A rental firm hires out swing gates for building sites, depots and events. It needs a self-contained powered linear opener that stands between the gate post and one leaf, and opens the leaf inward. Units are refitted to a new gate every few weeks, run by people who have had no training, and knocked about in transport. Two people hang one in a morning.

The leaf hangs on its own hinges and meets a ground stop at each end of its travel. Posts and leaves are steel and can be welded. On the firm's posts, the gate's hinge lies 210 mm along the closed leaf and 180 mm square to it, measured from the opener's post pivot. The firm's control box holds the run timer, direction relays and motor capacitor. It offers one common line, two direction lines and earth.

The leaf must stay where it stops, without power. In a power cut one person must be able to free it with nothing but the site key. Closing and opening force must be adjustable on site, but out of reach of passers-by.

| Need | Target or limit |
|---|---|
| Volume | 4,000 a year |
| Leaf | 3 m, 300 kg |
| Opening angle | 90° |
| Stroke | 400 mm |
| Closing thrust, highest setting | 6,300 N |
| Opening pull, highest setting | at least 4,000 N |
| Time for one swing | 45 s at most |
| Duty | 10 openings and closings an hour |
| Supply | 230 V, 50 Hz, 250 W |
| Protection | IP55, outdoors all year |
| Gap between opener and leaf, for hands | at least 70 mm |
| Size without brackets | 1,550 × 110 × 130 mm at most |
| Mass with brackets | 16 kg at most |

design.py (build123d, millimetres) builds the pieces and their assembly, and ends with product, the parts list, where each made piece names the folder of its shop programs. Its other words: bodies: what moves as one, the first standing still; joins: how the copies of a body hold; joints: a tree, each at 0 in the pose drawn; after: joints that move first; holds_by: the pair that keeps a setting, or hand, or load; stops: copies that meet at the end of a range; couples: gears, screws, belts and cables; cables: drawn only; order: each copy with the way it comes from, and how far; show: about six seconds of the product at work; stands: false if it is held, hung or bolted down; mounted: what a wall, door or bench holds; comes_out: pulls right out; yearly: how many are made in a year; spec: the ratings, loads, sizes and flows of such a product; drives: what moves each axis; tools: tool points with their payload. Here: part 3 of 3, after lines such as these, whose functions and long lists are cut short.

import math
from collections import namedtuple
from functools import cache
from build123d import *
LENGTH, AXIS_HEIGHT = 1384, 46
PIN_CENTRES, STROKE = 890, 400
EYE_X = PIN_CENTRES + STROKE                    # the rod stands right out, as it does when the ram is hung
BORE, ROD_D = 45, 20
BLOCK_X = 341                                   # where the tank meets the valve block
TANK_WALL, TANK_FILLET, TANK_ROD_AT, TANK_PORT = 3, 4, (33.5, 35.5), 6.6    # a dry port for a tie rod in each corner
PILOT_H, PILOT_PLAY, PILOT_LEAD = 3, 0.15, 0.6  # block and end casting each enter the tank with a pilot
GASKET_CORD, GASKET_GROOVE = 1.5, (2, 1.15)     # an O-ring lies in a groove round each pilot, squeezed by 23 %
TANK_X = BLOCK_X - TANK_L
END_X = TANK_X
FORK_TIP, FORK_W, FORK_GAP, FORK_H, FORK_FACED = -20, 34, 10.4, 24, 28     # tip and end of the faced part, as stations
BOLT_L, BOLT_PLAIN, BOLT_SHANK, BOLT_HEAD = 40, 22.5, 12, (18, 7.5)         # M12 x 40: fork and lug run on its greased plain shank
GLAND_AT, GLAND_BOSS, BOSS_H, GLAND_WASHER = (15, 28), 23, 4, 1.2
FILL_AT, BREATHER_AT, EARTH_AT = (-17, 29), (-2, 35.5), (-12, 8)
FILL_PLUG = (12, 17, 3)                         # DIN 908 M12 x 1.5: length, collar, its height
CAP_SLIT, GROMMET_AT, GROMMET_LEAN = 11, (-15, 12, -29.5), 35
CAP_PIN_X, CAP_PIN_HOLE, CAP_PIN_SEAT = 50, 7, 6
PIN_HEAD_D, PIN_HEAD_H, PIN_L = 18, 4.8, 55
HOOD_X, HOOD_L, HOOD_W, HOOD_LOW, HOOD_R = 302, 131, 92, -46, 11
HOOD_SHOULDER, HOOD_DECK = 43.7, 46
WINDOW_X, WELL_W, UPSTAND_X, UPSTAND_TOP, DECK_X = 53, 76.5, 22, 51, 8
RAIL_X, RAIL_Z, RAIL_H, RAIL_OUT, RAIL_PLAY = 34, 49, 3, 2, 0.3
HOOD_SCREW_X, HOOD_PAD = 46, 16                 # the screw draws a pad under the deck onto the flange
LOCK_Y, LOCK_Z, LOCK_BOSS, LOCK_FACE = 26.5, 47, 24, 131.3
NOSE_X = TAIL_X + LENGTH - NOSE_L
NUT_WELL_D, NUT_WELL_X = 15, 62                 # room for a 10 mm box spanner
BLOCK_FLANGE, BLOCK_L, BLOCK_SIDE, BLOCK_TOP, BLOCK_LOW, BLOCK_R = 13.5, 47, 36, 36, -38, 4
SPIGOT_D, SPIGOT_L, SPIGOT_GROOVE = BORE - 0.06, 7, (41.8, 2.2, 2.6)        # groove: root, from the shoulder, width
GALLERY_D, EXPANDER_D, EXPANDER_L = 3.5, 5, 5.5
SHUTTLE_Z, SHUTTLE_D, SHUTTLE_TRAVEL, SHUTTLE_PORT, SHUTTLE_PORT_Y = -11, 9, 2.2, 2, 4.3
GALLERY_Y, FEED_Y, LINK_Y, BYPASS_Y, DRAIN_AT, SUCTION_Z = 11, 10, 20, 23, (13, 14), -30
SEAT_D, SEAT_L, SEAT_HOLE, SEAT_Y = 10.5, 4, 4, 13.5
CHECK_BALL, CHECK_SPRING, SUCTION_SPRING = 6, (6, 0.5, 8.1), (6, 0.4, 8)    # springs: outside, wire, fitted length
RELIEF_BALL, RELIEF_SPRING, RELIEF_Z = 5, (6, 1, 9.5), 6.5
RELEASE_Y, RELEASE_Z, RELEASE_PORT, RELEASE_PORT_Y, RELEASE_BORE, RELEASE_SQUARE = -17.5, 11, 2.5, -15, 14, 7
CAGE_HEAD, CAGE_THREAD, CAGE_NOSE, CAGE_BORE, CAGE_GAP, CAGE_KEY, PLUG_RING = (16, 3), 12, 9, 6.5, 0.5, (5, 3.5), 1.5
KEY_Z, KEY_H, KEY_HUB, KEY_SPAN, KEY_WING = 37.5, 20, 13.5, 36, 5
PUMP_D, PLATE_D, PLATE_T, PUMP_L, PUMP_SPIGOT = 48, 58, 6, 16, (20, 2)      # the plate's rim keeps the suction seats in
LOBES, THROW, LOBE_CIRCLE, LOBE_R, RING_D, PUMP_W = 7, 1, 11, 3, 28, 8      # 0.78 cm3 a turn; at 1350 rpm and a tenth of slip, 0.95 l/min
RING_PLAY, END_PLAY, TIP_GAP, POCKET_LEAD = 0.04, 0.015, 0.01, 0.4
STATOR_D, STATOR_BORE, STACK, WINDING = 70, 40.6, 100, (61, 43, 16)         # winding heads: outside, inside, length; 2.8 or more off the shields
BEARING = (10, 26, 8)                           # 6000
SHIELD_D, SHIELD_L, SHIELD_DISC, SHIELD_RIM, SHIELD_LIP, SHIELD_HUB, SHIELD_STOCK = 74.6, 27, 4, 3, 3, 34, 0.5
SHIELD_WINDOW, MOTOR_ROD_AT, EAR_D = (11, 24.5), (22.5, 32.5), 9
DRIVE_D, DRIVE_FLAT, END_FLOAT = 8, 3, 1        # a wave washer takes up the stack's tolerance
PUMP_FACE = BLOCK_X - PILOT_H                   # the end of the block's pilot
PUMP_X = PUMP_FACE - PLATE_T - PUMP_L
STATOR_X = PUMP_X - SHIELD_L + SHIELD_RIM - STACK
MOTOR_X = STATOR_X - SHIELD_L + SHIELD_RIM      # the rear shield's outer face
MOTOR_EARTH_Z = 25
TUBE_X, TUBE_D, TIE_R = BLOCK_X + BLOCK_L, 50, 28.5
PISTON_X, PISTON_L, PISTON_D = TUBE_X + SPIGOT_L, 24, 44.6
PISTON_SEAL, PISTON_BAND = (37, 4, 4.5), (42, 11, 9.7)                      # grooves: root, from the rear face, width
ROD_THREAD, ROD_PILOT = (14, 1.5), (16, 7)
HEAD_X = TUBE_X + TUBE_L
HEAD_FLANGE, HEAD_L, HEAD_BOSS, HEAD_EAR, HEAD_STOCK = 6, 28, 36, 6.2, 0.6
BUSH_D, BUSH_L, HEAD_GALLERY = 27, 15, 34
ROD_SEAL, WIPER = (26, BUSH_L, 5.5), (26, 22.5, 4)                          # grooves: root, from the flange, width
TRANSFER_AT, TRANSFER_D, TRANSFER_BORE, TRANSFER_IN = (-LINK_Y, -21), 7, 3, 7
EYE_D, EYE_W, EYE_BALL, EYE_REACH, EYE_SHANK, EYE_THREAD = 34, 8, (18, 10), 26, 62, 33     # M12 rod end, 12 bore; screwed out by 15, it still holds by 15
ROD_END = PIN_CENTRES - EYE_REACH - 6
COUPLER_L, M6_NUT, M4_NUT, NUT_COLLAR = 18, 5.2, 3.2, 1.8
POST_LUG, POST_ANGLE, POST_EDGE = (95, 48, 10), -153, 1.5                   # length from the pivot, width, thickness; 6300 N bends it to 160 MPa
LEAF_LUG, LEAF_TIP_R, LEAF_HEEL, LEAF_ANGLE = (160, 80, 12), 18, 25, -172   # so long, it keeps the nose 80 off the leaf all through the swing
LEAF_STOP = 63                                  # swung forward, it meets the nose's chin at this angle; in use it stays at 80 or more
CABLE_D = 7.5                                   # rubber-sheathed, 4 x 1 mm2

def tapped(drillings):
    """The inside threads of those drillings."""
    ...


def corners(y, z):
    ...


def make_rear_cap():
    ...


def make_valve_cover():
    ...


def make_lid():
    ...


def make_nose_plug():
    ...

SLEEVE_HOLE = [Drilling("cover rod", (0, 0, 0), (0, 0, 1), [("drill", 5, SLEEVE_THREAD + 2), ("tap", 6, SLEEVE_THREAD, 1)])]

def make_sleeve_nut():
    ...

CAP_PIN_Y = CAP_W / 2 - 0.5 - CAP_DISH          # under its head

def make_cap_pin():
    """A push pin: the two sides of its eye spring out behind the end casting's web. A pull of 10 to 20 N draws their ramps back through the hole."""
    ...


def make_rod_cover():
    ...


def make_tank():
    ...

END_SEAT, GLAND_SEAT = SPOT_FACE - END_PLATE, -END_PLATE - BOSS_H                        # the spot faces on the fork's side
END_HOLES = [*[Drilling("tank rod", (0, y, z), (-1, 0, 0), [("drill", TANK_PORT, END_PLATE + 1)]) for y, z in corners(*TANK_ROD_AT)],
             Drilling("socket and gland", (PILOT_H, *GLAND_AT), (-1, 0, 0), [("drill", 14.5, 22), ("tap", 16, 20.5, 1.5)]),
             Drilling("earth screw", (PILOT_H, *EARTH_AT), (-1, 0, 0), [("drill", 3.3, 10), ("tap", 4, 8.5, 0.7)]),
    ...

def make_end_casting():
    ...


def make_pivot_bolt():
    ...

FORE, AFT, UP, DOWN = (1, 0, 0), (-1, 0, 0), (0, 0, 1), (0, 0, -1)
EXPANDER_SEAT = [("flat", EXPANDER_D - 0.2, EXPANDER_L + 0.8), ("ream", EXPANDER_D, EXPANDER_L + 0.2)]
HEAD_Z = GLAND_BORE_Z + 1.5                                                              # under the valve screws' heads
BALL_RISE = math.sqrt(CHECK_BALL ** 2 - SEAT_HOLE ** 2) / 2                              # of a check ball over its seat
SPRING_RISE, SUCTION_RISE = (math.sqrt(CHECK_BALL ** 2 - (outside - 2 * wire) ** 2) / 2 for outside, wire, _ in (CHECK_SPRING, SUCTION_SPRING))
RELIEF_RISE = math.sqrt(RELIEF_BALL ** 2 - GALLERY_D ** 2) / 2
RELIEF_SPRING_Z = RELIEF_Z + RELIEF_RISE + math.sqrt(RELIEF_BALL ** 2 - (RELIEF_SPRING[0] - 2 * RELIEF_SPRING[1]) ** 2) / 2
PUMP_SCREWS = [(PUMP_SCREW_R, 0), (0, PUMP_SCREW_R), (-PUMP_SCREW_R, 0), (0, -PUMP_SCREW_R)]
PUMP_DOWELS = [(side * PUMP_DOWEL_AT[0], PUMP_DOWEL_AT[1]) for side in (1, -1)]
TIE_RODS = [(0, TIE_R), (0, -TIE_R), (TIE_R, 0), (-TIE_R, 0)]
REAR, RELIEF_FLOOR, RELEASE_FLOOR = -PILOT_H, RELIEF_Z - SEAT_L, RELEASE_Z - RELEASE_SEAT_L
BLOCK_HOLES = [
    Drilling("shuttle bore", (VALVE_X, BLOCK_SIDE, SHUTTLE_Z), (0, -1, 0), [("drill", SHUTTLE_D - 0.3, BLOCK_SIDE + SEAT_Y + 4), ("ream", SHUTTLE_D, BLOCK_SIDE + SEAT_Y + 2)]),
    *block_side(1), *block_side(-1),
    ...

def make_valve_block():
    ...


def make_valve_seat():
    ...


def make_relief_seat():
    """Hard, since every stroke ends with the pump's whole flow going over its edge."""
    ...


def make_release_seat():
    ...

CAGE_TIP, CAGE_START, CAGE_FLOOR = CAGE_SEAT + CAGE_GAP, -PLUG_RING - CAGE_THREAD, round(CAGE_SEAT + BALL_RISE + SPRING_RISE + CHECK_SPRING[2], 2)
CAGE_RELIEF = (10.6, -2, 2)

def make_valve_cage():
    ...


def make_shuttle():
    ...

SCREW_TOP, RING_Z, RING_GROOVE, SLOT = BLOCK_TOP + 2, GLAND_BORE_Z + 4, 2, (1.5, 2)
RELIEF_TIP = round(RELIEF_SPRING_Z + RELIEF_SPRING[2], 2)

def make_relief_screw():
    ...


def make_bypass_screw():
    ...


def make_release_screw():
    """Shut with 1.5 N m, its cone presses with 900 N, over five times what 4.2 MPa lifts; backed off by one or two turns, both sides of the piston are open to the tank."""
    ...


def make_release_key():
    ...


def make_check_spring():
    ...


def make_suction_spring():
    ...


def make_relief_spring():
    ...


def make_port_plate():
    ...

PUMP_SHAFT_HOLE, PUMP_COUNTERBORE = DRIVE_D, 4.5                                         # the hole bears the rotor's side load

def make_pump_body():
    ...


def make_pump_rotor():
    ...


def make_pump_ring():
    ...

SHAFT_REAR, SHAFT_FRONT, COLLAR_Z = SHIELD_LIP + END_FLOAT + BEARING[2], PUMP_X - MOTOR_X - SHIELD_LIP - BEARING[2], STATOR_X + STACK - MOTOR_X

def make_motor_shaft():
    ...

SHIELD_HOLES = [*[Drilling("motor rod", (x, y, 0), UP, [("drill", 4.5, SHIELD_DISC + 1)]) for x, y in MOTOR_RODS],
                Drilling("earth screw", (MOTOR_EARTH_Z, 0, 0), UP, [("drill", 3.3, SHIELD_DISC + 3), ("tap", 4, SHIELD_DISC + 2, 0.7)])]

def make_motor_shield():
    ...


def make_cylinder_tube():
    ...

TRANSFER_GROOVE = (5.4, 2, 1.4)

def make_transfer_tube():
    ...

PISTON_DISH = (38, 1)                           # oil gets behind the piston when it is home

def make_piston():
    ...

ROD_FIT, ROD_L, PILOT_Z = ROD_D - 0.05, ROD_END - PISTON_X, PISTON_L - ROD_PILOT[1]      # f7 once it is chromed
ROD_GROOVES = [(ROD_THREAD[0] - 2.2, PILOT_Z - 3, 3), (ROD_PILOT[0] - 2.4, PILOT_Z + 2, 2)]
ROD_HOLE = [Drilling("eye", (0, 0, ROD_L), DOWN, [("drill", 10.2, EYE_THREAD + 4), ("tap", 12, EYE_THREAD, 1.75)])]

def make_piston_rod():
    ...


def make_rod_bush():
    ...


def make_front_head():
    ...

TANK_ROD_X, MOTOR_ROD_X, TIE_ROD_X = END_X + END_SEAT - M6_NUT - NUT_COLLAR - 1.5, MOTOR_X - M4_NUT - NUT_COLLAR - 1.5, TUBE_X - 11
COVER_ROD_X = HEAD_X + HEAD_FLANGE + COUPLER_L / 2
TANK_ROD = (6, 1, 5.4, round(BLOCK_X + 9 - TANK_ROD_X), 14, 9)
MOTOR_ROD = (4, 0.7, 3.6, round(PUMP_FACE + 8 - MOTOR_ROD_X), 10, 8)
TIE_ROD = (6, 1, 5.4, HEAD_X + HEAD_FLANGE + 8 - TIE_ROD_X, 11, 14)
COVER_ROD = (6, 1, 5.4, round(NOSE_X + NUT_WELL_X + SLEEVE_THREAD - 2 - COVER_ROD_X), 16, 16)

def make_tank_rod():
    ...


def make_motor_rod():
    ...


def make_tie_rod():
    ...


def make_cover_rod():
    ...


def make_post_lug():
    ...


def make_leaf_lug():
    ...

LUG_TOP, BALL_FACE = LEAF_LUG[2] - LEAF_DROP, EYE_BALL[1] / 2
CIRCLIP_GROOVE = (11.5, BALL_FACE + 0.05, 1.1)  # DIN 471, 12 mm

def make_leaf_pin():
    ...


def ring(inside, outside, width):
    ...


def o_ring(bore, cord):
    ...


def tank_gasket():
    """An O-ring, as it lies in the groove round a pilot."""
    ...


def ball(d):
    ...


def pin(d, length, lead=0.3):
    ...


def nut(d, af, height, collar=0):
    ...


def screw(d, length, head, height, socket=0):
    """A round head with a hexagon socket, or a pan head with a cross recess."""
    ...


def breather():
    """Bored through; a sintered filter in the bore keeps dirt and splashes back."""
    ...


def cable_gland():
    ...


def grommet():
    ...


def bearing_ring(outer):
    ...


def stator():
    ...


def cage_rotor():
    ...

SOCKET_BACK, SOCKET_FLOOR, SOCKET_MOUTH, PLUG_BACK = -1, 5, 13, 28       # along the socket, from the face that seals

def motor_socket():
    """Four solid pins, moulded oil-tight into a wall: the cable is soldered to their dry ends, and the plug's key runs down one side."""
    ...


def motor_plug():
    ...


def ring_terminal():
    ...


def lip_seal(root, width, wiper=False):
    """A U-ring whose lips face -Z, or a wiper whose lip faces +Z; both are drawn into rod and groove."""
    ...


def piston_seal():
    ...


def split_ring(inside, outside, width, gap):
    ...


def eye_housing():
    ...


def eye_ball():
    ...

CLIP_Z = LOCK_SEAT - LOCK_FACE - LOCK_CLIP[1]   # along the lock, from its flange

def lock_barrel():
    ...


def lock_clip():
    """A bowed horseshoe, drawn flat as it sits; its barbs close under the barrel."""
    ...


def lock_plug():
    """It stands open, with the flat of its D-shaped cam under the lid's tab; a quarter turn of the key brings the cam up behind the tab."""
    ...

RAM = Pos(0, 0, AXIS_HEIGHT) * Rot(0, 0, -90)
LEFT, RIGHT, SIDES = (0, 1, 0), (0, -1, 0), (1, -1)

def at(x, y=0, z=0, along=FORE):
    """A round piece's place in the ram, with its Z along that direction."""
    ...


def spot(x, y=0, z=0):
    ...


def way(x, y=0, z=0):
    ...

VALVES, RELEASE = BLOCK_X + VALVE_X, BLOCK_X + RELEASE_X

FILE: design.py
EXPANDERS = [hole for hole in BLOCK_HOLES if EXPANDER_SEAT[1] in hole.steps]
LOCK_AT, SOCKET_AT = (HOOD_X + LOCK_FACE, LOCK_Y, LOCK_Z), (END_X + PILOT_H + GLAND_WASHER, *GLAND_AT)
LOCK_BALL_Y, SUCTION_BALL_X = SEAT_Y + SEAT_L + BALL_RISE, PUMP_FACE + SEAT_L + BALL_RISE
BEARINGS = (MOTOR_X + SHAFT_REAR - BEARING[2], MOTOR_X + SHAFT_FRONT)
POCKET_X, BOSS_X, SEAT_X = PUMP_FACE - PLATE_T - PUMP_W + END_PLAY / 2, END_X + GLAND_SEAT, END_X + END_SEAT
EARTHS = (at(END_X + PILOT_H, *EARTH_AT) * Rot(0, 0, -90), at(MOTOR_X, 0, MOTOR_EARTH_Z, AFT) * Rot(0, 0, 90))         # on the end casting and on the motor
PISTON_OUT = PISTON_X + STROKE
EYE, GROMMET = RAM * Pos(EYE_X, 0, 0), Pos(GROMMET_AT) * Rot(0, GROMMET_LEAN, 0)
LEAF = EYE * Rot(0, 0, LEAF_ANGLE)

if __name__ == "__main__":
    gasket, seat, shield, outer_ring, inner_ring = tank_gasket(), make_valve_seat(), make_motor_shield(), bearing_ring(True), bearing_ring(False)
    check_ball, check_spring, relief_screw, bypass_screw = ball(CHECK_BALL), make_check_spring(), make_relief_screw(), make_bypass_screw()
    cage, plug_ring, expander, m6_nut = make_valve_cage(), ring(12.2, CAGE_HEAD[0], PLUG_RING), pin(EXPANDER_D + 0.02, EXPANDER_L), nut(6, 10, M6_NUT, NUT_COLLAR)
    screw_ring, tube_ring, transfer_ring, gland_washer = o_ring(7.5, 1.5), o_ring(41.5, 2), o_ring(5.2, 1), ring(16.1, 21, GLAND_WASHER + 0.2)
    assembly = Compound(children=[
        RAM * Rot(0, 0, POST_ANGLE) * Pos(0, 0, -POST_LUG[2] / 2) * make_post_lug(),  # Post lug-1
        at(0, 0, FORK_H / 2, UP) * make_pivot_bolt(),  # Pivot bolt-1
        at(0, 0, -FORK_H / 2, DOWN) * nut(12, 18, 10.8, 3.6),  # Pivot nut-1
        RAM * make_rear_cap(),  # Rear cap-1
        at(CAP_PIN_X, CAP_PIN_Y, 0, LEFT) * Rot(0, 0, 90) * make_cap_pin(),  # Cap pin-1
        RAM * GROMMET * grommet(),  # Grommet-1
        RAM * Pos(END_X, 0, 0) * make_end_casting(),  # End casting-1
        at(BOSS_X + 0.2, *GLAND_AT, AFT) * gland_washer,  # Gland washer-1
        at(BOSS_X - GLAND_WASHER, *GLAND_AT, AFT) * cable_gland(),  # Cable gland-1
        at(END_X + PILOT_H - 0.2, *GLAND_AT) * gland_washer,  # Gland washer-2
        at(*SOCKET_AT) * motor_socket(),  # Motor socket-1
        at(*SOCKET_AT) * motor_plug(),  # Motor plug-1
        at(SEAT_X, *BREATHER_AT, AFT) * ring(5.3, 10, 1),  # Breather washer-1
        at(SEAT_X - 1, *BREATHER_AT, AFT) * breather(),  # Breather screw-1
        *[place * ring(4.3, 8, 0.5) for place in EARTHS],  # Earth washer
        *[place * Pos(0, 0, 0.5) * ring_terminal() for place in EARTHS],  # Earth terminal
        *[place * Pos(0, 0, 1.3) * screw(4, 6, 8, 3.1) for place in EARTHS],  # Earth screw
        *[RAM * Plane.YZ.offset(x).location * gasket for x in (TANK_X - GASKET_GROOVE[1] / 2, BLOCK_X + GASKET_GROOVE[1] / 2)],  # Tank gasket
        RAM * Pos(TANK_X, 0, 0) * make_tank(),  # Tank-1
        *[at(BLOCK_X + 9 - TANK_ROD[3], y, z) * make_tank_rod() for y, z in corners(*TANK_ROD_AT)],  # Tank rod
        *[at(SEAT_X, y, z, AFT) * m6_nut for y, z in corners(*TANK_ROD_AT)],  # Tank nut

        at(MOTOR_X) * shield,  # Motor shield-1
        at(PUMP_X, along=AFT) * shield,  # Motor shield-2
        at(STATOR_X) * stator(),  # Stator-1
        at(STATOR_X) * cage_rotor(),  # Rotor-1
        at(MOTOR_X) * make_motor_shaft(),  # Motor shaft-1
        at(MOTOR_X + SHIELD_LIP - 0.2) * ring(22.2, 25.7, END_FLOAT + 0.2),  # Wave washer-1
        *[at(x) * outer_ring for x in BEARINGS],  # Bearing outer ring
        *[at(x) * inner_ring for x in BEARINGS],  # Bearing inner ring
        *[at(PUMP_FACE + 8 - MOTOR_ROD[3], y, z) * make_motor_rod() for y, z in corners(*MOTOR_ROD_AT)],  # Motor rod
        *[at(MOTOR_X, y, z, AFT) * nut(4, 7, M4_NUT, NUT_COLLAR) for y, z in corners(*MOTOR_ROD_AT)],  # Motor nut
        at(PUMP_X) * make_pump_body(),  # Pump body-1
        at(POCKET_X) * make_pump_rotor(),  # Pump rotor-1
        at(POCKET_X, 0, THROW) * make_pump_ring(),  # Pump ring-1
        at(PUMP_FACE - PLATE_T) * make_port_plate(),  # Port plate-1
        *[at(PUMP_FACE + 7 - 20, y, z) * pin(3, 20) for y, z in PUMP_DOWELS],  # Pump dowel
        *[at(PUMP_X + PUMP_COUNTERBORE, y, z, AFT) * screw(4, 25, 7, 4, socket=3) for y, z in PUMP_SCREWS],  # Pump screw

        RAM * Pos(BLOCK_X, 0, 0) * make_valve_block(),  # Valve block-1
        *[at(BLOCK_X + h.at[0], *h.at[1:], h.along) * Pos(0, 0, 0.2) * expander for h in EXPANDERS],  # Expander plug
        at(VALVES, 0, SHUTTLE_Z, LEFT) * make_shuttle(),  # Shuttle-1
        *[at(VALVES, s * SEAT_Y, SHUTTLE_Z, (0, s, 0)) * seat for s in SIDES],  # Valve seat
        *[at(PUMP_FACE, s * GALLERY_Y, SUCTION_Z) * seat for s in SIDES],  # Valve seat
        *[at(VALVES, s * LOCK_BALL_Y, SHUTTLE_Z) * check_ball for s in SIDES],  # Check ball
        *[at(SUCTION_BALL_X, s * GALLERY_Y, SUCTION_Z) * check_ball for s in SIDES],  # Check ball
        *[at(VALVES, s * (LOCK_BALL_Y + SPRING_RISE), SHUTTLE_Z, (0, s, 0)) * check_spring for s in SIDES],  # Check spring
        *[at(SUCTION_BALL_X + SUCTION_RISE, s * GALLERY_Y, SUCTION_Z) * make_suction_spring() for s in SIDES],  # Suction spring
        *[at(VALVES, s * BLOCK_SIDE, SHUTTLE_Z, (0, s, 0)) * plug_ring for s in SIDES],  # Sealing ring
        at(SEAT_X, *FILL_AT, AFT) * plug_ring,  # Sealing ring-3
        *[at(VALVES, s * (BLOCK_SIDE + PLUG_RING), SHUTTLE_Z, (0, s, 0)) * cage for s in SIDES],  # Valve cage
        at(SEAT_X - PLUG_RING, *FILL_AT, AFT) * screw(12, *FILL_PLUG, socket=6),  # Filler plug-1
        *[at(VALVES, s * GALLERY_Y, RELIEF_FLOOR, UP) * make_relief_seat() for s in SIDES],  # Relief seat
        *[at(VALVES, s * GALLERY_Y, RELIEF_Z + RELIEF_RISE) * ball(RELIEF_BALL) for s in SIDES],  # Relief ball
        *[at(VALVES, s * GALLERY_Y, RELIEF_SPRING_Z, UP) * make_relief_spring() for s in SIDES],  # Relief spring
        at(VALVES, GALLERY_Y, 0, UP) * relief_screw,  # Closing thrust screw-1
        at(VALVES, -GALLERY_Y, 0, UP) * relief_screw,  # Opening thrust screw-1
        *[at(VALVES, s * BYPASS_Y, 0, UP) * bypass_screw for s in SIDES],  # Bypass screw
        *[at(VALVES, s * y, RING_Z, UP) * screw_ring for y in (GALLERY_Y, BYPASS_Y) for s in SIDES],  # Screw O-ring
        at(RELEASE, RELEASE_Y, 0, UP) * make_release_seat(),  # Release seat-1
        at(RELEASE, RELEASE_Y, 0, UP) * make_release_screw(),  # Release screw-1
        at(RELEASE, RELEASE_Y, RING_Z, UP) * o_ring(11.5, 1.5),  # Release O-ring-1
        at(RELEASE, RELEASE_Y, KEY_Z, UP) * make_release_key(),  # Release key-1

        at(TUBE_X) * make_cylinder_tube(),  # Cylinder tube-1
        at(TUBE_X + SPIGOT_GROOVE[1] + SPIGOT_GROOVE[2] / 2) * tube_ring,  # Tube O-ring-1
        at(HEAD_X - SPIGOT_GROOVE[1] - SPIGOT_GROOVE[2] / 2) * tube_ring,  # Tube O-ring-2
        at(TUBE_X - TRANSFER_IN, *TRANSFER_AT) * make_transfer_tube(),  # Transfer tube-1
        at(TUBE_X - TRANSFER_IN + TRANSFER_GROOVE[1] + TRANSFER_GROOVE[2] / 2, *TRANSFER_AT) * transfer_ring,  # Transfer O-ring-1
        at(HEAD_X + TRANSFER_IN - TRANSFER_GROOVE[1] - TRANSFER_GROOVE[2] / 2, *TRANSFER_AT) * transfer_ring,  # Transfer O-ring-2
        at(HEAD_X) * make_front_head(),  # Front head-1
        at(HEAD_X) * make_rod_bush(),  # Rod bush-1
        at(HEAD_X + ROD_SEAL[1]) * lip_seal(ROD_SEAL[0], ROD_SEAL[2]),  # Rod seal-1
        at(HEAD_X + WIPER[1]) * lip_seal(WIPER[0], WIPER[2], wiper=True),  # Wiper-1
        *[at(TIE_ROD_X, y, z) * make_tie_rod() for y, z in TIE_RODS],  # Tie rod
        *[at(HEAD_X + HEAD_FLANGE, y, z) * Rot(0, 0, 30) * m6_nut for y, z in TIE_RODS[:2]],  # Tie nut
        *[at(HEAD_X + HEAD_FLANGE, y, z) * nut(6, 10, COUPLER_L) for y, z in TIE_RODS[2:]],  # Coupling nut
        at(PISTON_OUT) * make_piston_rod(),  # Piston rod-1
        at(PISTON_OUT) * make_piston(),  # Piston-1
        at(PISTON_OUT + ROD_GROOVES[1][1] + ROD_GROOVES[1][2] / 2) * o_ring(13.5, 1.5),  # Piston O-ring-1
        at(PISTON_OUT + PISTON_SEAL[1]) * piston_seal(),  # Piston seal-1
        at(PISTON_OUT + PISTON_BAND[1] + 0.1) * split_ring(PISTON_BAND[0], BORE - 0.06, PISTON_BAND[2] - 0.2, 2),  # Guide band-1
        at(ROD_END + STROKE) * nut(12, 18, 6),  # Eye locknut-1
        EYE * eye_housing(),  # Rod eye-1
        LEAF * eye_ball(),  # Eye ball-1
        LEAF * make_leaf_pin(),  # Leaf pin-1
        LEAF * Pos(0, 0, LUG_TOP - LEAF_LUG[2]) * make_leaf_lug(),  # Leaf lug-1
        LEAF * Pos(0, 0, CIRCLIP_GROOVE[1] + 0.05) * split_ring(CIRCLIP_GROOVE[0], 15.5, 1, 2),  # Circlip-1

        RAM * Pos(HOOD_X, 0, 0) * make_valve_cover(),  # Valve cover-1
        at(HOOD_X + HOOD_SCREW_X, 0, HOOD_DECK, UP) * screw(5, 12, 9.5, 3.7),  # Cover screw-1
        RAM * Pos(HOOD_X, 0, 0) * make_lid(),  # Sliding lid-1
        at(*LOCK_AT) * lock_barrel(),  # Lock barrel-1
        at(*LOCK_AT) * lock_plug(),  # Lock plug-1
        at(*LOCK_AT) * Pos(0, 0, CLIP_Z) * lock_clip(),  # Lock clip-1
        RAM * Pos(TUBE_X, 0, 0) * make_rod_cover(),  # Rod cover-1
        *[at(COVER_ROD_X, s * TIE_R, 0) * make_cover_rod() for s in SIDES],  # Cover rod
        RAM * Pos(NOSE_X, 0, 0) * make_nose_plug(),  # Nose plug-1
        *[at(NOSE_X + NUT_WELL_X, s * TIE_R, 0) * make_sleeve_nut() for s in SIDES],  # Sleeve nut
    ])


# ======================================================================== product
def made(folder, material, finish, threads=None):
    return {"folder": folder, "material": material, "finish": finish, **({"threads": threads} if threads else {})}


def bought(name, material, finish, grams, **more):
    return {"bought": name, "material": material, "finish": finish, "grams": grams, **more}


def thread(male, d, pitch, z0, z1):
    return {"male": male, "d": d, "pitch": pitch, "from": [0, 0, z0], "to": [0, 0, z1]}


def rod_threads(d, pitch, wire, length, first, last):
    return [thread(True, d, pitch, 0, first), thread(True, d, pitch, length - last, length)]


def put(copies, direction=None, travel=30, **more):
    step = {"put": [copies] if isinstance(copies, str) else copies, **more}
    return {**step, "from": way(*direction), "travel": travel} if direction else step


def several(name, count, first=1):
    return [f"{name}-{k}" for k in range(first, first + count)]


def with_ring(name, piece, seal):
    """A valve screw gets its O-ring, and goes into the block from above."""
    return [{"group": name, "steps": [put(piece), put(seal, UP, 15)]}, put("@" + name, UP, 50)]


def copies_in(steps):
    return [c for step in steps for c in (copies_in(step["steps"]) if "steps" in step else step["put"]) if c[0] != "@"]


GREY, DIE_CAST, EXTRUDED, TURNED, STEEL = "#8c8d93 paint", "aluminium A380", "aluminium 6063-T6", "free-cutting steel 11SMnPb30", "mild steel S235"
SILVER, STRONG = "#e6e6e4 anodised aluminium", "structural steel S355"
NBR = ("rubber NBR", "black rubber")
RELIEF_THREAD, BYPASS_THREAD = ([thread(True, 8, 1, start, HEAD_Z - 2)] for start in (RELIEF_TIP + 0.5, 18))
LOCK_NAME, EYE_NAME = "cam lock, 16 mm barrel with 14 mm flats, clip-fixed, with two coded keys", "ball-joint rod end, 12 bore, M12 male, long shank 62"
MOTOR_NAME = "frameless oil-immersed capacitor motor 230 V 250 W, 4 poles, 70 x 100, with 130 C thermal cut-out"
GROMMET_OUT = -GROMMET.z_axis.direction

# The piston and the screws that have no locking part of their own go in with thread locker; the pivot nut is only run up to the fork.
# The motor's leads reach 70 mm out of the tank, so that their plug is mated in the open before the end casting closes it.
# On site, the lugs are welded to post and leaf before the ram is pinned to them
ORDER = [
    put("Valve block-1"),
    *[put(f"Expander plug-{k}", [-v for v in hole.along], 12) for k, hole in enumerate(EXPANDERS, 1)],
    put("Shuttle-1", LEFT, 60),
    *[put(f"{name}-{k}", side, 35) for k, side in ((1, LEFT), (2, RIGHT)) for name in ("Valve seat", "Check ball", "Check spring", "Sealing ring", "Valve cage")],
    put(several("Suction spring", 2), AFT), put(several("Check ball", 2, 3), AFT), put(several("Valve seat", 2, 3), AFT),
    put(several("Relief seat", 2), UP, 45), put(several("Relief ball", 2), UP, 45), put(several("Relief spring", 2), UP, 45),
    *with_ring("closing thrust screw", "Closing thrust screw-1", "Screw O-ring-1"), *with_ring("opening thrust screw", "Opening thrust screw-1", "Screw O-ring-2"),
    *with_ring("push bypass", "Bypass screw-1", "Screw O-ring-3"), *with_ring("pull bypass", "Bypass screw-2", "Screw O-ring-4"),
    put("Release seat-1", UP, 45), *with_ring("release valve", "Release screw-1", "Release O-ring-1"),
    {"group": "pump", "steps": [put("Pump body-1"), put(several("Pump dowel", 2), FORE), put("Pump ring-1", FORE), put("Pump rotor-1", FORE), put("Port plate-1", FORE)]},
    put("@pump", AFT), put(several("Pump screw", 4), AFT), put("Tank gasket-2", AFT, 40),
    put(several("Motor rod", 4), AFT), put("Motor shield-2", AFT, 190),
    {"group": "armature", "steps": [put("Motor shaft-1"), put("Rotor-1", AFT, 140), put(["Bearing outer ring-1", "Bearing inner ring-1"], AFT),
                                    put(["Bearing outer ring-2", "Bearing inner ring-2"], FORE, 40)]},
    put("@armature", AFT, 180), put("Stator-1", AFT, 170),
    {"group": "rear shield", "steps": [put("Motor shield-1"), put("Wave washer-1", FORE)]}, put("@rear shield", AFT, 40), put(several("Motor nut", 4), AFT, 15),
    put("Earth washer-2", AFT), put("Earth terminal-2", AFT), put("Earth screw-2", AFT),
    put(several("Tank rod", 4), AFT), put("Tank-1", AFT, 300),
    {"group": "tank end", "steps": [put("End casting-1"), put("Tank gasket-1", FORE), put("Gland washer-2", FORE), put("Motor socket-1", FORE),
                                    put("Earth washer-1", FORE), put("Earth terminal-1", FORE), put("Earth screw-1", FORE),
                                    put("Gland washer-1", AFT, 90), put("Cable gland-1", AFT, 90), put("Motor plug-1", FORE)]},
    put("@tank end", AFT, 60), put(several("Tank nut", 4), AFT, 15),
    put("Tube O-ring-1", FORE, 15), put(several("Tie rod", 4), FORE), put("Cylinder tube-1", FORE, 465),

    {"group": "transfer line", "steps": [put("Transfer tube-1"), put("Transfer O-ring-1", AFT, 10), put("Transfer O-ring-2", FORE, 10)]},
    put("@transfer line", FORE, 465),
    {"group": "ram", "steps": [
        put("Piston rod-1"),
        {"group": "gland", "steps": [put("Front head-1"), put("Rod seal-1", AFT, 35), put("Wiper-1", FORE, 15), put("Rod bush-1", AFT), put("Tube O-ring-2", AFT, 15)]},
        put("@gland", AFT, 80), put("Piston O-ring-1", AFT),
        {"group": "piston", "steps": [put("Piston-1"), put("Piston seal-1", AFT, 15), put("Guide band-1", FORE, 20)]},
        put("@piston", AFT)]},
    put("@ram", FORE, 80), put(several("Tie nut", 2), FORE, 15), put(several("Coupling nut", 2), FORE, 15),
    put("Sealing ring-3", AFT, 15), put("Filler plug-1", AFT, 15), put("Breather washer-1", AFT, 15), put("Breather screw-1", AFT, 15),
    put("Valve cover-1", FORE, 970), put("Cover screw-1", UP), put("Release key-1", UP),
    put(["Lock barrel-1", "Lock plug-1"], FORE, 40), put("Lock clip-1", UP), put("Sliding lid-1", AFT, 140),
    {"group": "eye", "steps": [put(["Rod eye-1", "Eye ball-1"]), put("Eye locknut-1", AFT, 45)]}, put("@eye", FORE, 45),
    put("Post lug-1", AFT, 50), put("Pivot bolt-1", UP, 45), put("Pivot nut-1", DOWN, 25),
    {"group": "cap", "steps": [put("Rear cap-1"), put("Grommet-1", GROMMET_OUT, 15)]}, put("@cap", AFT, 210), put("Cap pin-1", LEFT, PIN_L + 5),
    put(several("Cover rod", 2), FORE), put("Rod cover-1", FORE, 960),
    {"group": "leaf fixing", "steps": [put("Leaf lug-1"), put("Leaf pin-1", UP)]}, put("@leaf fixing", DOWN, 50), put("Circlip-1", UP, 40),
    put("Nose plug-1", FORE, 80), put(several("Sleeve nut", 2), FORE)]

BODIES = {"post": ["Post lug-1"],
          "rod": ["Piston rod-1", "Piston-1", "Piston O-ring-1", "Piston seal-1", "Guide band-1", "Eye locknut-1", "Rod eye-1"],
          "leaf lug": ["Eye ball-1", "Leaf pin-1", "Leaf lug-1", "Circlip-1"],
          "armature": ["Motor shaft-1", "Rotor-1", "Pump rotor-1", *several("Bearing inner ring", 2)],
          "pump ring": ["Pump ring-1"], "lid": ["Sliding lid-1"], "lock": ["Lock plug-1"],
          "release": ["Release screw-1", "Release O-ring-1", "Release key-1"]}
BODIES["ram"] = [c for c in copies_in(ORDER) if not any(c in body for body in BODIES.values())]


def gate(angle, a=210, b=180, off=LEAF_LUG[0], closed=EYE_X - 6):
    """The joints' values with the leaf opened so far: the pivot lies a and b from the gate's hinge, the eye stands off the leaf."""
    eye = Vector(math.sqrt(closed ** 2 - (b - off) ** 2) - a, -off).rotate(Axis.Z, -angle) + Vector(a, b)
    heading, out = math.degrees(math.atan2(eye.Y, eye.X)), eye.length - EYE_X
    return {"rear pivot": round(POST_ANGLE + 90 - heading, 1), "rod": round(out, 1), "eye": round(angle + heading - 90 - LEAF_ANGLE, 1), "motor": round(-6 * out)}


def lead(d, finish, *points, body="ram"):
    return {"d": d, "finish": finish, "through": [[body, spot(*p), way(*v)] for p, v in points]}


COIL = [(-42, 12, 4), (-85, 3, 4), (-116, 18, 4), (-114, 54, 4), (-104, 86, 4), (-90, 120, 4), (-53, 155, 4), (12, 162, 4), (56, 130, 4), (55, 83, 4), (20, 62, 4),
        (-38, 59, 4), (-79, 82, 4), (-77, 114, 4), (-33, 141, 4), (27, 142, 5), (59, 117, 11), (46, 82, 11), (7, 65, 11), (-28, 65, 11)]
COIL_WAY = [(x, y, z - AXIS_HEIGHT) for x, y, z in COIL]
SPLIT = (BOSS_X + 2, *GLAND_AT)                 # the sheath ends in the gland, on the socket's dry side
CORES = list(zip(("blue plastic", "brown plastic", "black plastic", "#9aa02a plastic"), (-1.7, 1.7, 0, 0), (0, 0, -1.7, 1.7)))      # colour, place in the cable
EARTH_COLOUR, PLUG_X, WINDOW_AT = CORES[-1][0], SOCKET_AT[0] + PLUG_BACK, SHIELD_WINDOW[1] / math.sqrt(2)


def service_loop(k, dy, dz):
    """A motor lead lies in one turn between the rear shield and the plug."""
    r, turn = 22 + 2.3 * k, [math.radians(a) for a in (0, -90, -180, -240)]
    return [*[((MOTOR_X - 17 - 9 * n, r * math.cos(a), r * math.sin(a)), (-0.25, math.sin(a), -math.cos(a))) for n, a in enumerate(turn)],
            ((PLUG_X, GLAND_AT[0] + 1.4 * dy, GLAND_AT[1] + 1.4 * dz), AFT)]


# Supply: 230 V 50 Hz, 1.2 A, from the controller in its own box, which holds the 12.5 uF capacitor, the fuse, both direction
# relays and the run timer; the firm must say whether it can take the signal of the leaf's pressure-sensitive edges.
# One 4 x 1 mm2 cable reaches the ram: blue is the common, behind the thermal cut-out
# in the winding; brown closes and black opens; green-yellow is earth. The gland grips the cable, which stays dry: its cores end on
# the socket's solid pins. Inside, the earth pin has a tail to a screw of its own in the end casting, and the plug carries earth on
# to another in the motor's shield. Tank, block and cylinder are clamped to these metal on metal. The lock valves are the
# brake and need no current. There is no encoder, limit switch or board in the ram.
CABLES = [
    {"d": CABLE_D, "finish": "black rubber", "through": [
        ["ram", spot(*SPLIT), way(*AFT)], ["ram", spot(BOSS_X - 27, *GLAND_AT), way(*AFT)], ["ram", spot(2, 34, 0), way(-0.2, -0.1, -0.97)],
        ["ram", spot(*GROMMET_AT), way(*GROMMET_OUT)], ["ram", spot(*COIL_WAY[0]), way(-1, -0.15, 0)],
        *[["post", spot(*p), way(*(Vector(b) - Vector(a)).normalized())] for a, p, b in zip(COIL_WAY, COIL_WAY[1:], [*COIL_WAY[2:], COIL_WAY[-1]])]]},
    *[lead(2.2, finish, (Vector(COIL_WAY[-1]) + (0, dy, dz), AFT), (Vector(COIL_WAY[-1]) + (-34, 12 + 3 * dy, 2 * dz), (-1, 0.6, 0)), body="post") for finish, dy, dz in CORES],
    *[lead(2.2, finish, (Vector(SPLIT) + (0, dy, dz), FORE), (Vector(SOCKET_AT) + (SOCKET_BACK, 1.4 * dy, 1.4 * dz), FORE)) for finish, dy, dz in CORES],
    lead(1.8, EARTH_COLOUR, (Vector(SOCKET_AT) + (6, 0, -7), DOWN), ((END_X + PILOT_H + 2.4, EARTH_AT[0] + 14, EARTH_AT[1]), RIGHT)),
    *[lead(1.8, finish, ((STATOR_X - WINDING[2], WINDOW_AT + 1 + dy, WINDOW_AT + 1 + dz), AFT), ((MOTOR_X - 2, WINDOW_AT + dy, WINDOW_AT + dz), AFT), *service_loop(k, dy, dz))
      for k, (finish, dy, dz) in enumerate(CORES[:3])],
    lead(1.8, EARTH_COLOUR, ((MOTOR_X - 2.4, 14, MOTOR_EARTH_Z), LEFT), *service_loop(3, *CORES[3][1:]))]

product = {
    "name": "Hydraulic swing-gate ram, 400 mm stroke",
    "yearly": 4000,
    "pieces": {
        "Rear cap": made("rear_cap", DIE_CAST, GREY),
        "Cap pin": made("cap_pin", "PA6", "#8c8d93 plastic"),
        "End casting": made("end_casting", "aluminium A356", "aluminium", tapped(END_HOLES)),
        "Pivot bolt": made("pivot_bolt", "steel C45", "zinc steel", [thread(True, BOLT_SHANK, 1.75, -BOLT_L, -BOLT_PLAIN)]),
        "Tank": made("tank", EXTRUDED, SILVER),
        "Tank rod": made("tank_rod", "steel C45", "zinc steel", rod_threads(*TANK_ROD)),
        "Motor shield": made("motor_shield", DIE_CAST, "aluminium", tapped(SHIELD_HOLES)),
        "Motor shaft": made("motor_shaft", "steel C45", "steel"),
        "Motor rod": made("motor_rod", STEEL, "zinc steel", rod_threads(*MOTOR_ROD)),
        "Pump body": made("pump_body", "cast iron", "cast iron"),
        "Port plate": made("port_plate", "cast iron", "cast iron"),
        "Pump rotor": made("pump_rotor", "sintered steel", "steel"),
        "Pump ring": made("pump_ring", "sintered steel", "steel"),
        "Valve block": made("valve_block", "aluminium 6061-T6", "aluminium", tapped(BLOCK_HOLES)),
        "Shuttle": made("shuttle", "steel C45", "steel"),
        "Valve seat": made("valve_seat", "brass C360", "brass"),
        "Relief seat": made("relief_seat", "steel C45", "steel"),
        "Release seat": made("release_seat", "brass C360", "brass"),
        "Valve cage": made("valve_cage", TURNED, "zinc steel", [thread(True, 12, 1, CAGE_START, CAGE_RELIEF[1])]),
        "Check spring": made("check_spring", "spring steel", "steel"),
        "Suction spring": made("suction_spring", "spring steel", "steel"),
        "Relief spring": made("relief_spring", "spring steel", "steel"),
        "Closing thrust screw": made("relief_screw", "brass C360", "#c0281e paint", RELIEF_THREAD),
        "Opening thrust screw": made("relief_screw", "brass C360", "#2a8a3c paint", RELIEF_THREAD),
        "Bypass screw": made("bypass_screw", "brass C360", "brass", BYPASS_THREAD),
        "Release screw": made("release_screw", TURNED, "zinc steel", [thread(True, 12, 1, RELEASE_Z + 4, HEAD_Z - 2)]),
        "Release key": made("release_key", "PA6-GF30", "black plastic"),
        "Cylinder tube": made("cylinder_tube", STRONG, "zinc steel"),
        "Transfer tube": made("transfer_tube", STEEL, "zinc steel"),
        "Front head": made("front_head", DIE_CAST, "aluminium"),
        "Rod bush": made("rod_bush", "phosphor bronze", "bronze"),
        "Tie rod": made("tie_rod", "steel C45", "zinc steel", rod_threads(*TIE_ROD)),
        "Piston": made("piston", "aluminium 6061-T6", "aluminium", [thread(False, *ROD_THREAD, PISTON_DISH[1], PILOT_Z - 1)]),
        "Piston rod": made("piston_rod", "steel C45", "chrome", [thread(True, *ROD_THREAD, 1.5, PILOT_Z - 3), *tapped(ROD_HOLE)]),
        "Valve cover": made("valve_cover", DIE_CAST, GREY),
        "Sliding lid": made("sliding_lid", DIE_CAST, GREY),
        "Rod cover": made("rod_cover", EXTRUDED, SILVER),
        "Cover rod": made("cover_rod", STEEL, "zinc steel", rod_threads(*COVER_ROD)),
        "Nose plug": made("nose_plug", DIE_CAST, GREY),
        "Sleeve nut": made("sleeve_nut", "brass C360", "brass", tapped(SLEEVE_HOLE)),
        "Post lug": made("post_lug", STRONG, "zinc steel"),
        "Leaf lug": made("leaf_lug", STRONG, "zinc steel"),
        "Leaf pin": made("leaf_pin", "alloy steel 42CrMo4", "zinc steel"),
        "Pivot nut": {"bought": "ISO7040 M12"}, "Eye locknut": {"bought": "ISO4035 M12"},
        "Tank nut": {"bought": "ISO7040 M6"}, "Tie nut": {"bought": "ISO7040 M6"}, "Motor nut": {"bought": "ISO10511 M4"},
        "Pump screw": {"bought": "ISO4762 M4x25"}, "Pump dowel": {"bought": "ISO2338 3x20"}, "Cover screw": {"bought": "ISO7045 M5x12"},
        "Earth screw": {"bought": "ISO7045 M4x6"}, "Breather washer": {"bought": "NYLON M5"}, "Cable gland": {"bought": "GLAND M16"},
        "Bearing outer ring": {"bought": "BEARING 6000"}, "Bearing inner ring": {"bought": "BEARING 6000"},
        "Check ball": {"bought": "BALL 6"}, "Relief ball": {"bought": "BALL 5"},
        "Tube O-ring": {"bought": "ORING 41.5x2", "material": "rubber NBR"}, "Transfer O-ring": {"bought": "ORING 5.2x1", "material": "rubber NBR"},
        "Screw O-ring": {"bought": "ORING 7.5x1.5", "material": "rubber NBR"}, "Release O-ring": {"bought": "ORING 11.5x1.5", "material": "rubber NBR"},
        "Piston O-ring": {"bought": "ORING 13.5x1.5", "material": "rubber NBR"},
        "Stator": bought(MOTOR_NAME, "electrical steel M400-50A", "copper", 2450),
        "Rotor": bought(MOTOR_NAME, "electrical steel M400-50A", "steel", 850),
        "Motor socket": bought("oil-tight keyed 4-pole bulkhead socket M16x1.5, 630 V 12 A, with earth tail", "PA6-GF30 V0", "black plastic", 6, threads=[thread(True, 16, 1.5, 0, -8)]),
        "Motor plug": bought("keyed 4-pole plug 630 V 12 A, earth contact leading", "PA6-GF30 V0", "white plastic", 4),
        "Tank gasket": bought("nitrile O-ring 92 x 1.5, 70 Shore A", *NBR, 0.6),
        "Breather screw": bought("breather screw M5x8 with sintered filter", "stainless steel 303", "steel", 2.5, threads=[thread(True, 5, 0.8, 0, -8)]),
        "Earth terminal": bought("crimp ring terminal M4, 1 mm2", "copper", "tin", 1),
        "Expander plug": bought("expander sealing plug 5 mm", "stainless steel 303", "steel", 0.8),
        "Earth washer": bought("serrated lock washer DIN 6798 A4.3", "spring steel", "zinc steel", 0.2),
        "Wave washer": bought("wave washer for a 6000 bearing, 25.7 outside, 30 N at 1 mm", "spring steel", "steel", 0.4, flexible=True),
        "Filler plug": bought("screw plug DIN 908 M12x1.5", TURNED, "zinc steel", 13, threads=[thread(True, 12, 1.5, 0, -FILL_PLUG[0])]),
        "Grommet": bought("cable grommet 8x11x16", "rubber EPDM", "black rubber", 1),
        "Sealing ring": bought("copper sealing washer DIN 7603 12x16x1.5", "copper", "copper", 1),
        "Gland washer": bought("nitrile sealing washer for an M16 gland", *NBR, 0.3),
        "Coupling nut": bought("coupling nut DIN 6334 M6x18", STEEL, "zinc steel", 8, threads=[thread(False, 6, 1, 0, COUPLER_L)]),
        "Rod seal": bought("polyurethane U-ring rod seal 20x26x5", "TPU", "blue plastic", 2),
        "Wiper": bought("polyurethane rod wiper 20x26x4, ISO 6195 type C", "TPU", "blue plastic", 1),
        "Piston seal": bought("double-acting polyurethane piston seal 45x37x4", "TPU", "blue plastic", 3),
        "Guide band": bought("split acetal guide ring 45x42x9.5", "acetal (POM)", "black plastic", 3, flexible=True),
        "Circlip": bought("circlip DIN 471 12x1", "spring steel", "blackened steel", 0.6, flexible=True),
        "Rod eye": bought(EYE_NAME, "steel C45", "zinc steel", 85, threads=[{"male": True, "d": 12, "pitch": 1.75, "from": [-EYE_SHANK, 0, 0], "to": [-EYE_D / 2 - 2, 0, 0]}]),
        "Eye ball": bought(EYE_NAME, "bearing steel 100Cr6", "steel", 9),
        "Lock barrel": bought(LOCK_NAME, "brass C360", "brass", 15),
        "Lock clip": bought("bowed spring clip for a cam lock with 14 mm flats", "spring steel", "zinc steel", 0.7, flexible=True),
        "Lock plug": bought(LOCK_NAME, "brass C360", "brass", 22)},
    "bodies": BODIES,
    "joins": [*[[plug, "Valve block-1", "press"] for plug in (*several("Expander plug", len(EXPANDERS)), *several("Valve seat", 4), *several("Relief seat", 2), "Release seat-1")],
              *[[dowel, "Pump body-1", "press"] for dowel in several("Pump dowel", 2)], ["Rod bush-1", "Front head-1", "press"], ["Rotor-1", "Motor shaft-1", "press"],
              ["Motor plug-1", "Motor socket-1", "press"],      # its contacts grip, and it has a latch
              *[[f"Bearing inner ring-{k}", "Motor shaft-1", "press"] for k in (1, 2)], ["Grommet-1", "Rear cap-1", "snap"], ["Lock clip-1", "Lock barrel-1", "snap"],
              ["Release key-1", "Release screw-1", "rests"], ["Cap pin-1", "End casting-1", "snap"],
              ["Leaf pin-1", "Leaf lug-1", "weld"]],      # MIG, preheated: a 4 mm fillet round the pin's boss, and its bevelled end filled from below; the beads are left off
    "joints": [
        {"name": "rear pivot", "type": "hinge", "on": "post", "moves": "ram", "at": spot(0), "axis": [0, 0, 1], "range": [-75, 58], "holds_by": "load"},
        {"name": "rod", "type": "slide", "on": "ram", "moves": "rod", "at": spot(HEAD_X), "axis": way(*FORE), "range": [-STROKE, 0], "after": {"eye": -90 - LEAF_ANGLE}},
        {"name": "eye", "type": "hinge", "on": "rod", "moves": "leaf lug", "at": spot(EYE_X), "axis": [0, 0, 1], "range": [LEAF_STOP - 360 - LEAF_ANGLE, -LEAF_STOP - LEAF_ANGLE], "holds_by": "load"},
        {"name": "motor", "type": "hinge", "on": "ram", "moves": "armature", "at": spot(STATOR_X), "axis": way(*FORE)},
        {"name": "pump ring", "type": "hinge", "on": "ram", "moves": "pump ring", "at": spot(POCKET_X, 0, THROW), "axis": way(*FORE)},
        # At 0 the lock is open; at 90 it holds the lid.
        {"name": "lock", "type": "hinge", "on": "ram", "moves": "lock", "at": spot(*LOCK_AT), "axis": way(*FORE), "range": [0, 90], "holds_by": ["Lock plug-1", "Lock barrel-1"]},
        {"name": "lid", "type": "slide", "on": "ram", "moves": "lid", "at": spot(HOOD_X + WINDOW_X, 0, RAIL_Z), "axis": way(*AFT), "range": [0, HOOD_L], "comes_out": True},
        # One or two turns free the leaf; the rest of the range takes the screw out for service.
        {"name": "release", "type": "screw", "pitch": 1, "on": "ram", "moves": "release", "at": spot(RELEASE, RELEASE_Y, BLOCK_TOP), "axis": [0, 0, 1], "range": [0, 13 * 360], "comes_out": True,
         "after": {"lid": HOOD_L}}],
    "stops": [{"joint": "rod", "at": -STROKE, "between": ["Piston-1", "Valve block-1"]}, {"joint": "rod", "at": 0, "between": ["Piston-1", "Front head-1"]}],
    "couples": [{"follows": "pump ring", "drive": "motor", "ratio": (LOBES - 1) / LOBES, "between": ["Pump ring-1", "Pump rotor-1"]}],
    # The pump gives 0.95 l/min: 10 mm/s out and 12.4 mm/s in. As set, the relief valves spill at 3.5 MPa: 5500 N out and 4450 N in.
    "drives": [{"joint": "rod", "by": ["Cylinder tube-1", "Piston-1"], "rated": 5500, "peak": 6300, "speed": 12, "brake": True},
               {"joint": "motor", "by": ["Stator-1", "Rotor-1"], "rated": 1.27, "peak": 2, "speed": 8100}],
    "tools": [{"on": "Leaf pin-1", "at": spot(EYE_X), "payload_kg": 0}],
    "cables": CABLES,
    "order": ORDER,
    "show": [{"move": {**gate(0), "lock": 90}, "seconds": 0.8}, *[{"move": gate(angle), "seconds": 0.9, "steady": True} for angle in (30, 60, 90, 60, 30, 0)]],
    "stands": False, "mounted": ["Post lug-1"],      # the leaf lug is welded to the leaf, which carries the front end as it swings
    "spec": {"grams": 14000, "volts": 230, "watts": 250, "ip": 55, "size": [None, None, 117],
             "flows": [{"of": "hydraulic oil", "bar": 42, "in": spot(PISTON_X - 2, FEED_Y, SHUTTLE_Z), "out": spot(HEAD_X - 3, 0, (ROD_D + HEAD_GALLERY) / 4),
                        "open": {"release": 720}, "shut": {"release": 0}, "bore": 2}],
             "loads": [{"joint": "rod", "newtons": 6300}, {"in": "Cylinder tube-1", "bar": 42}, {"in": "Transfer tube-1", "bar": 40}]}}
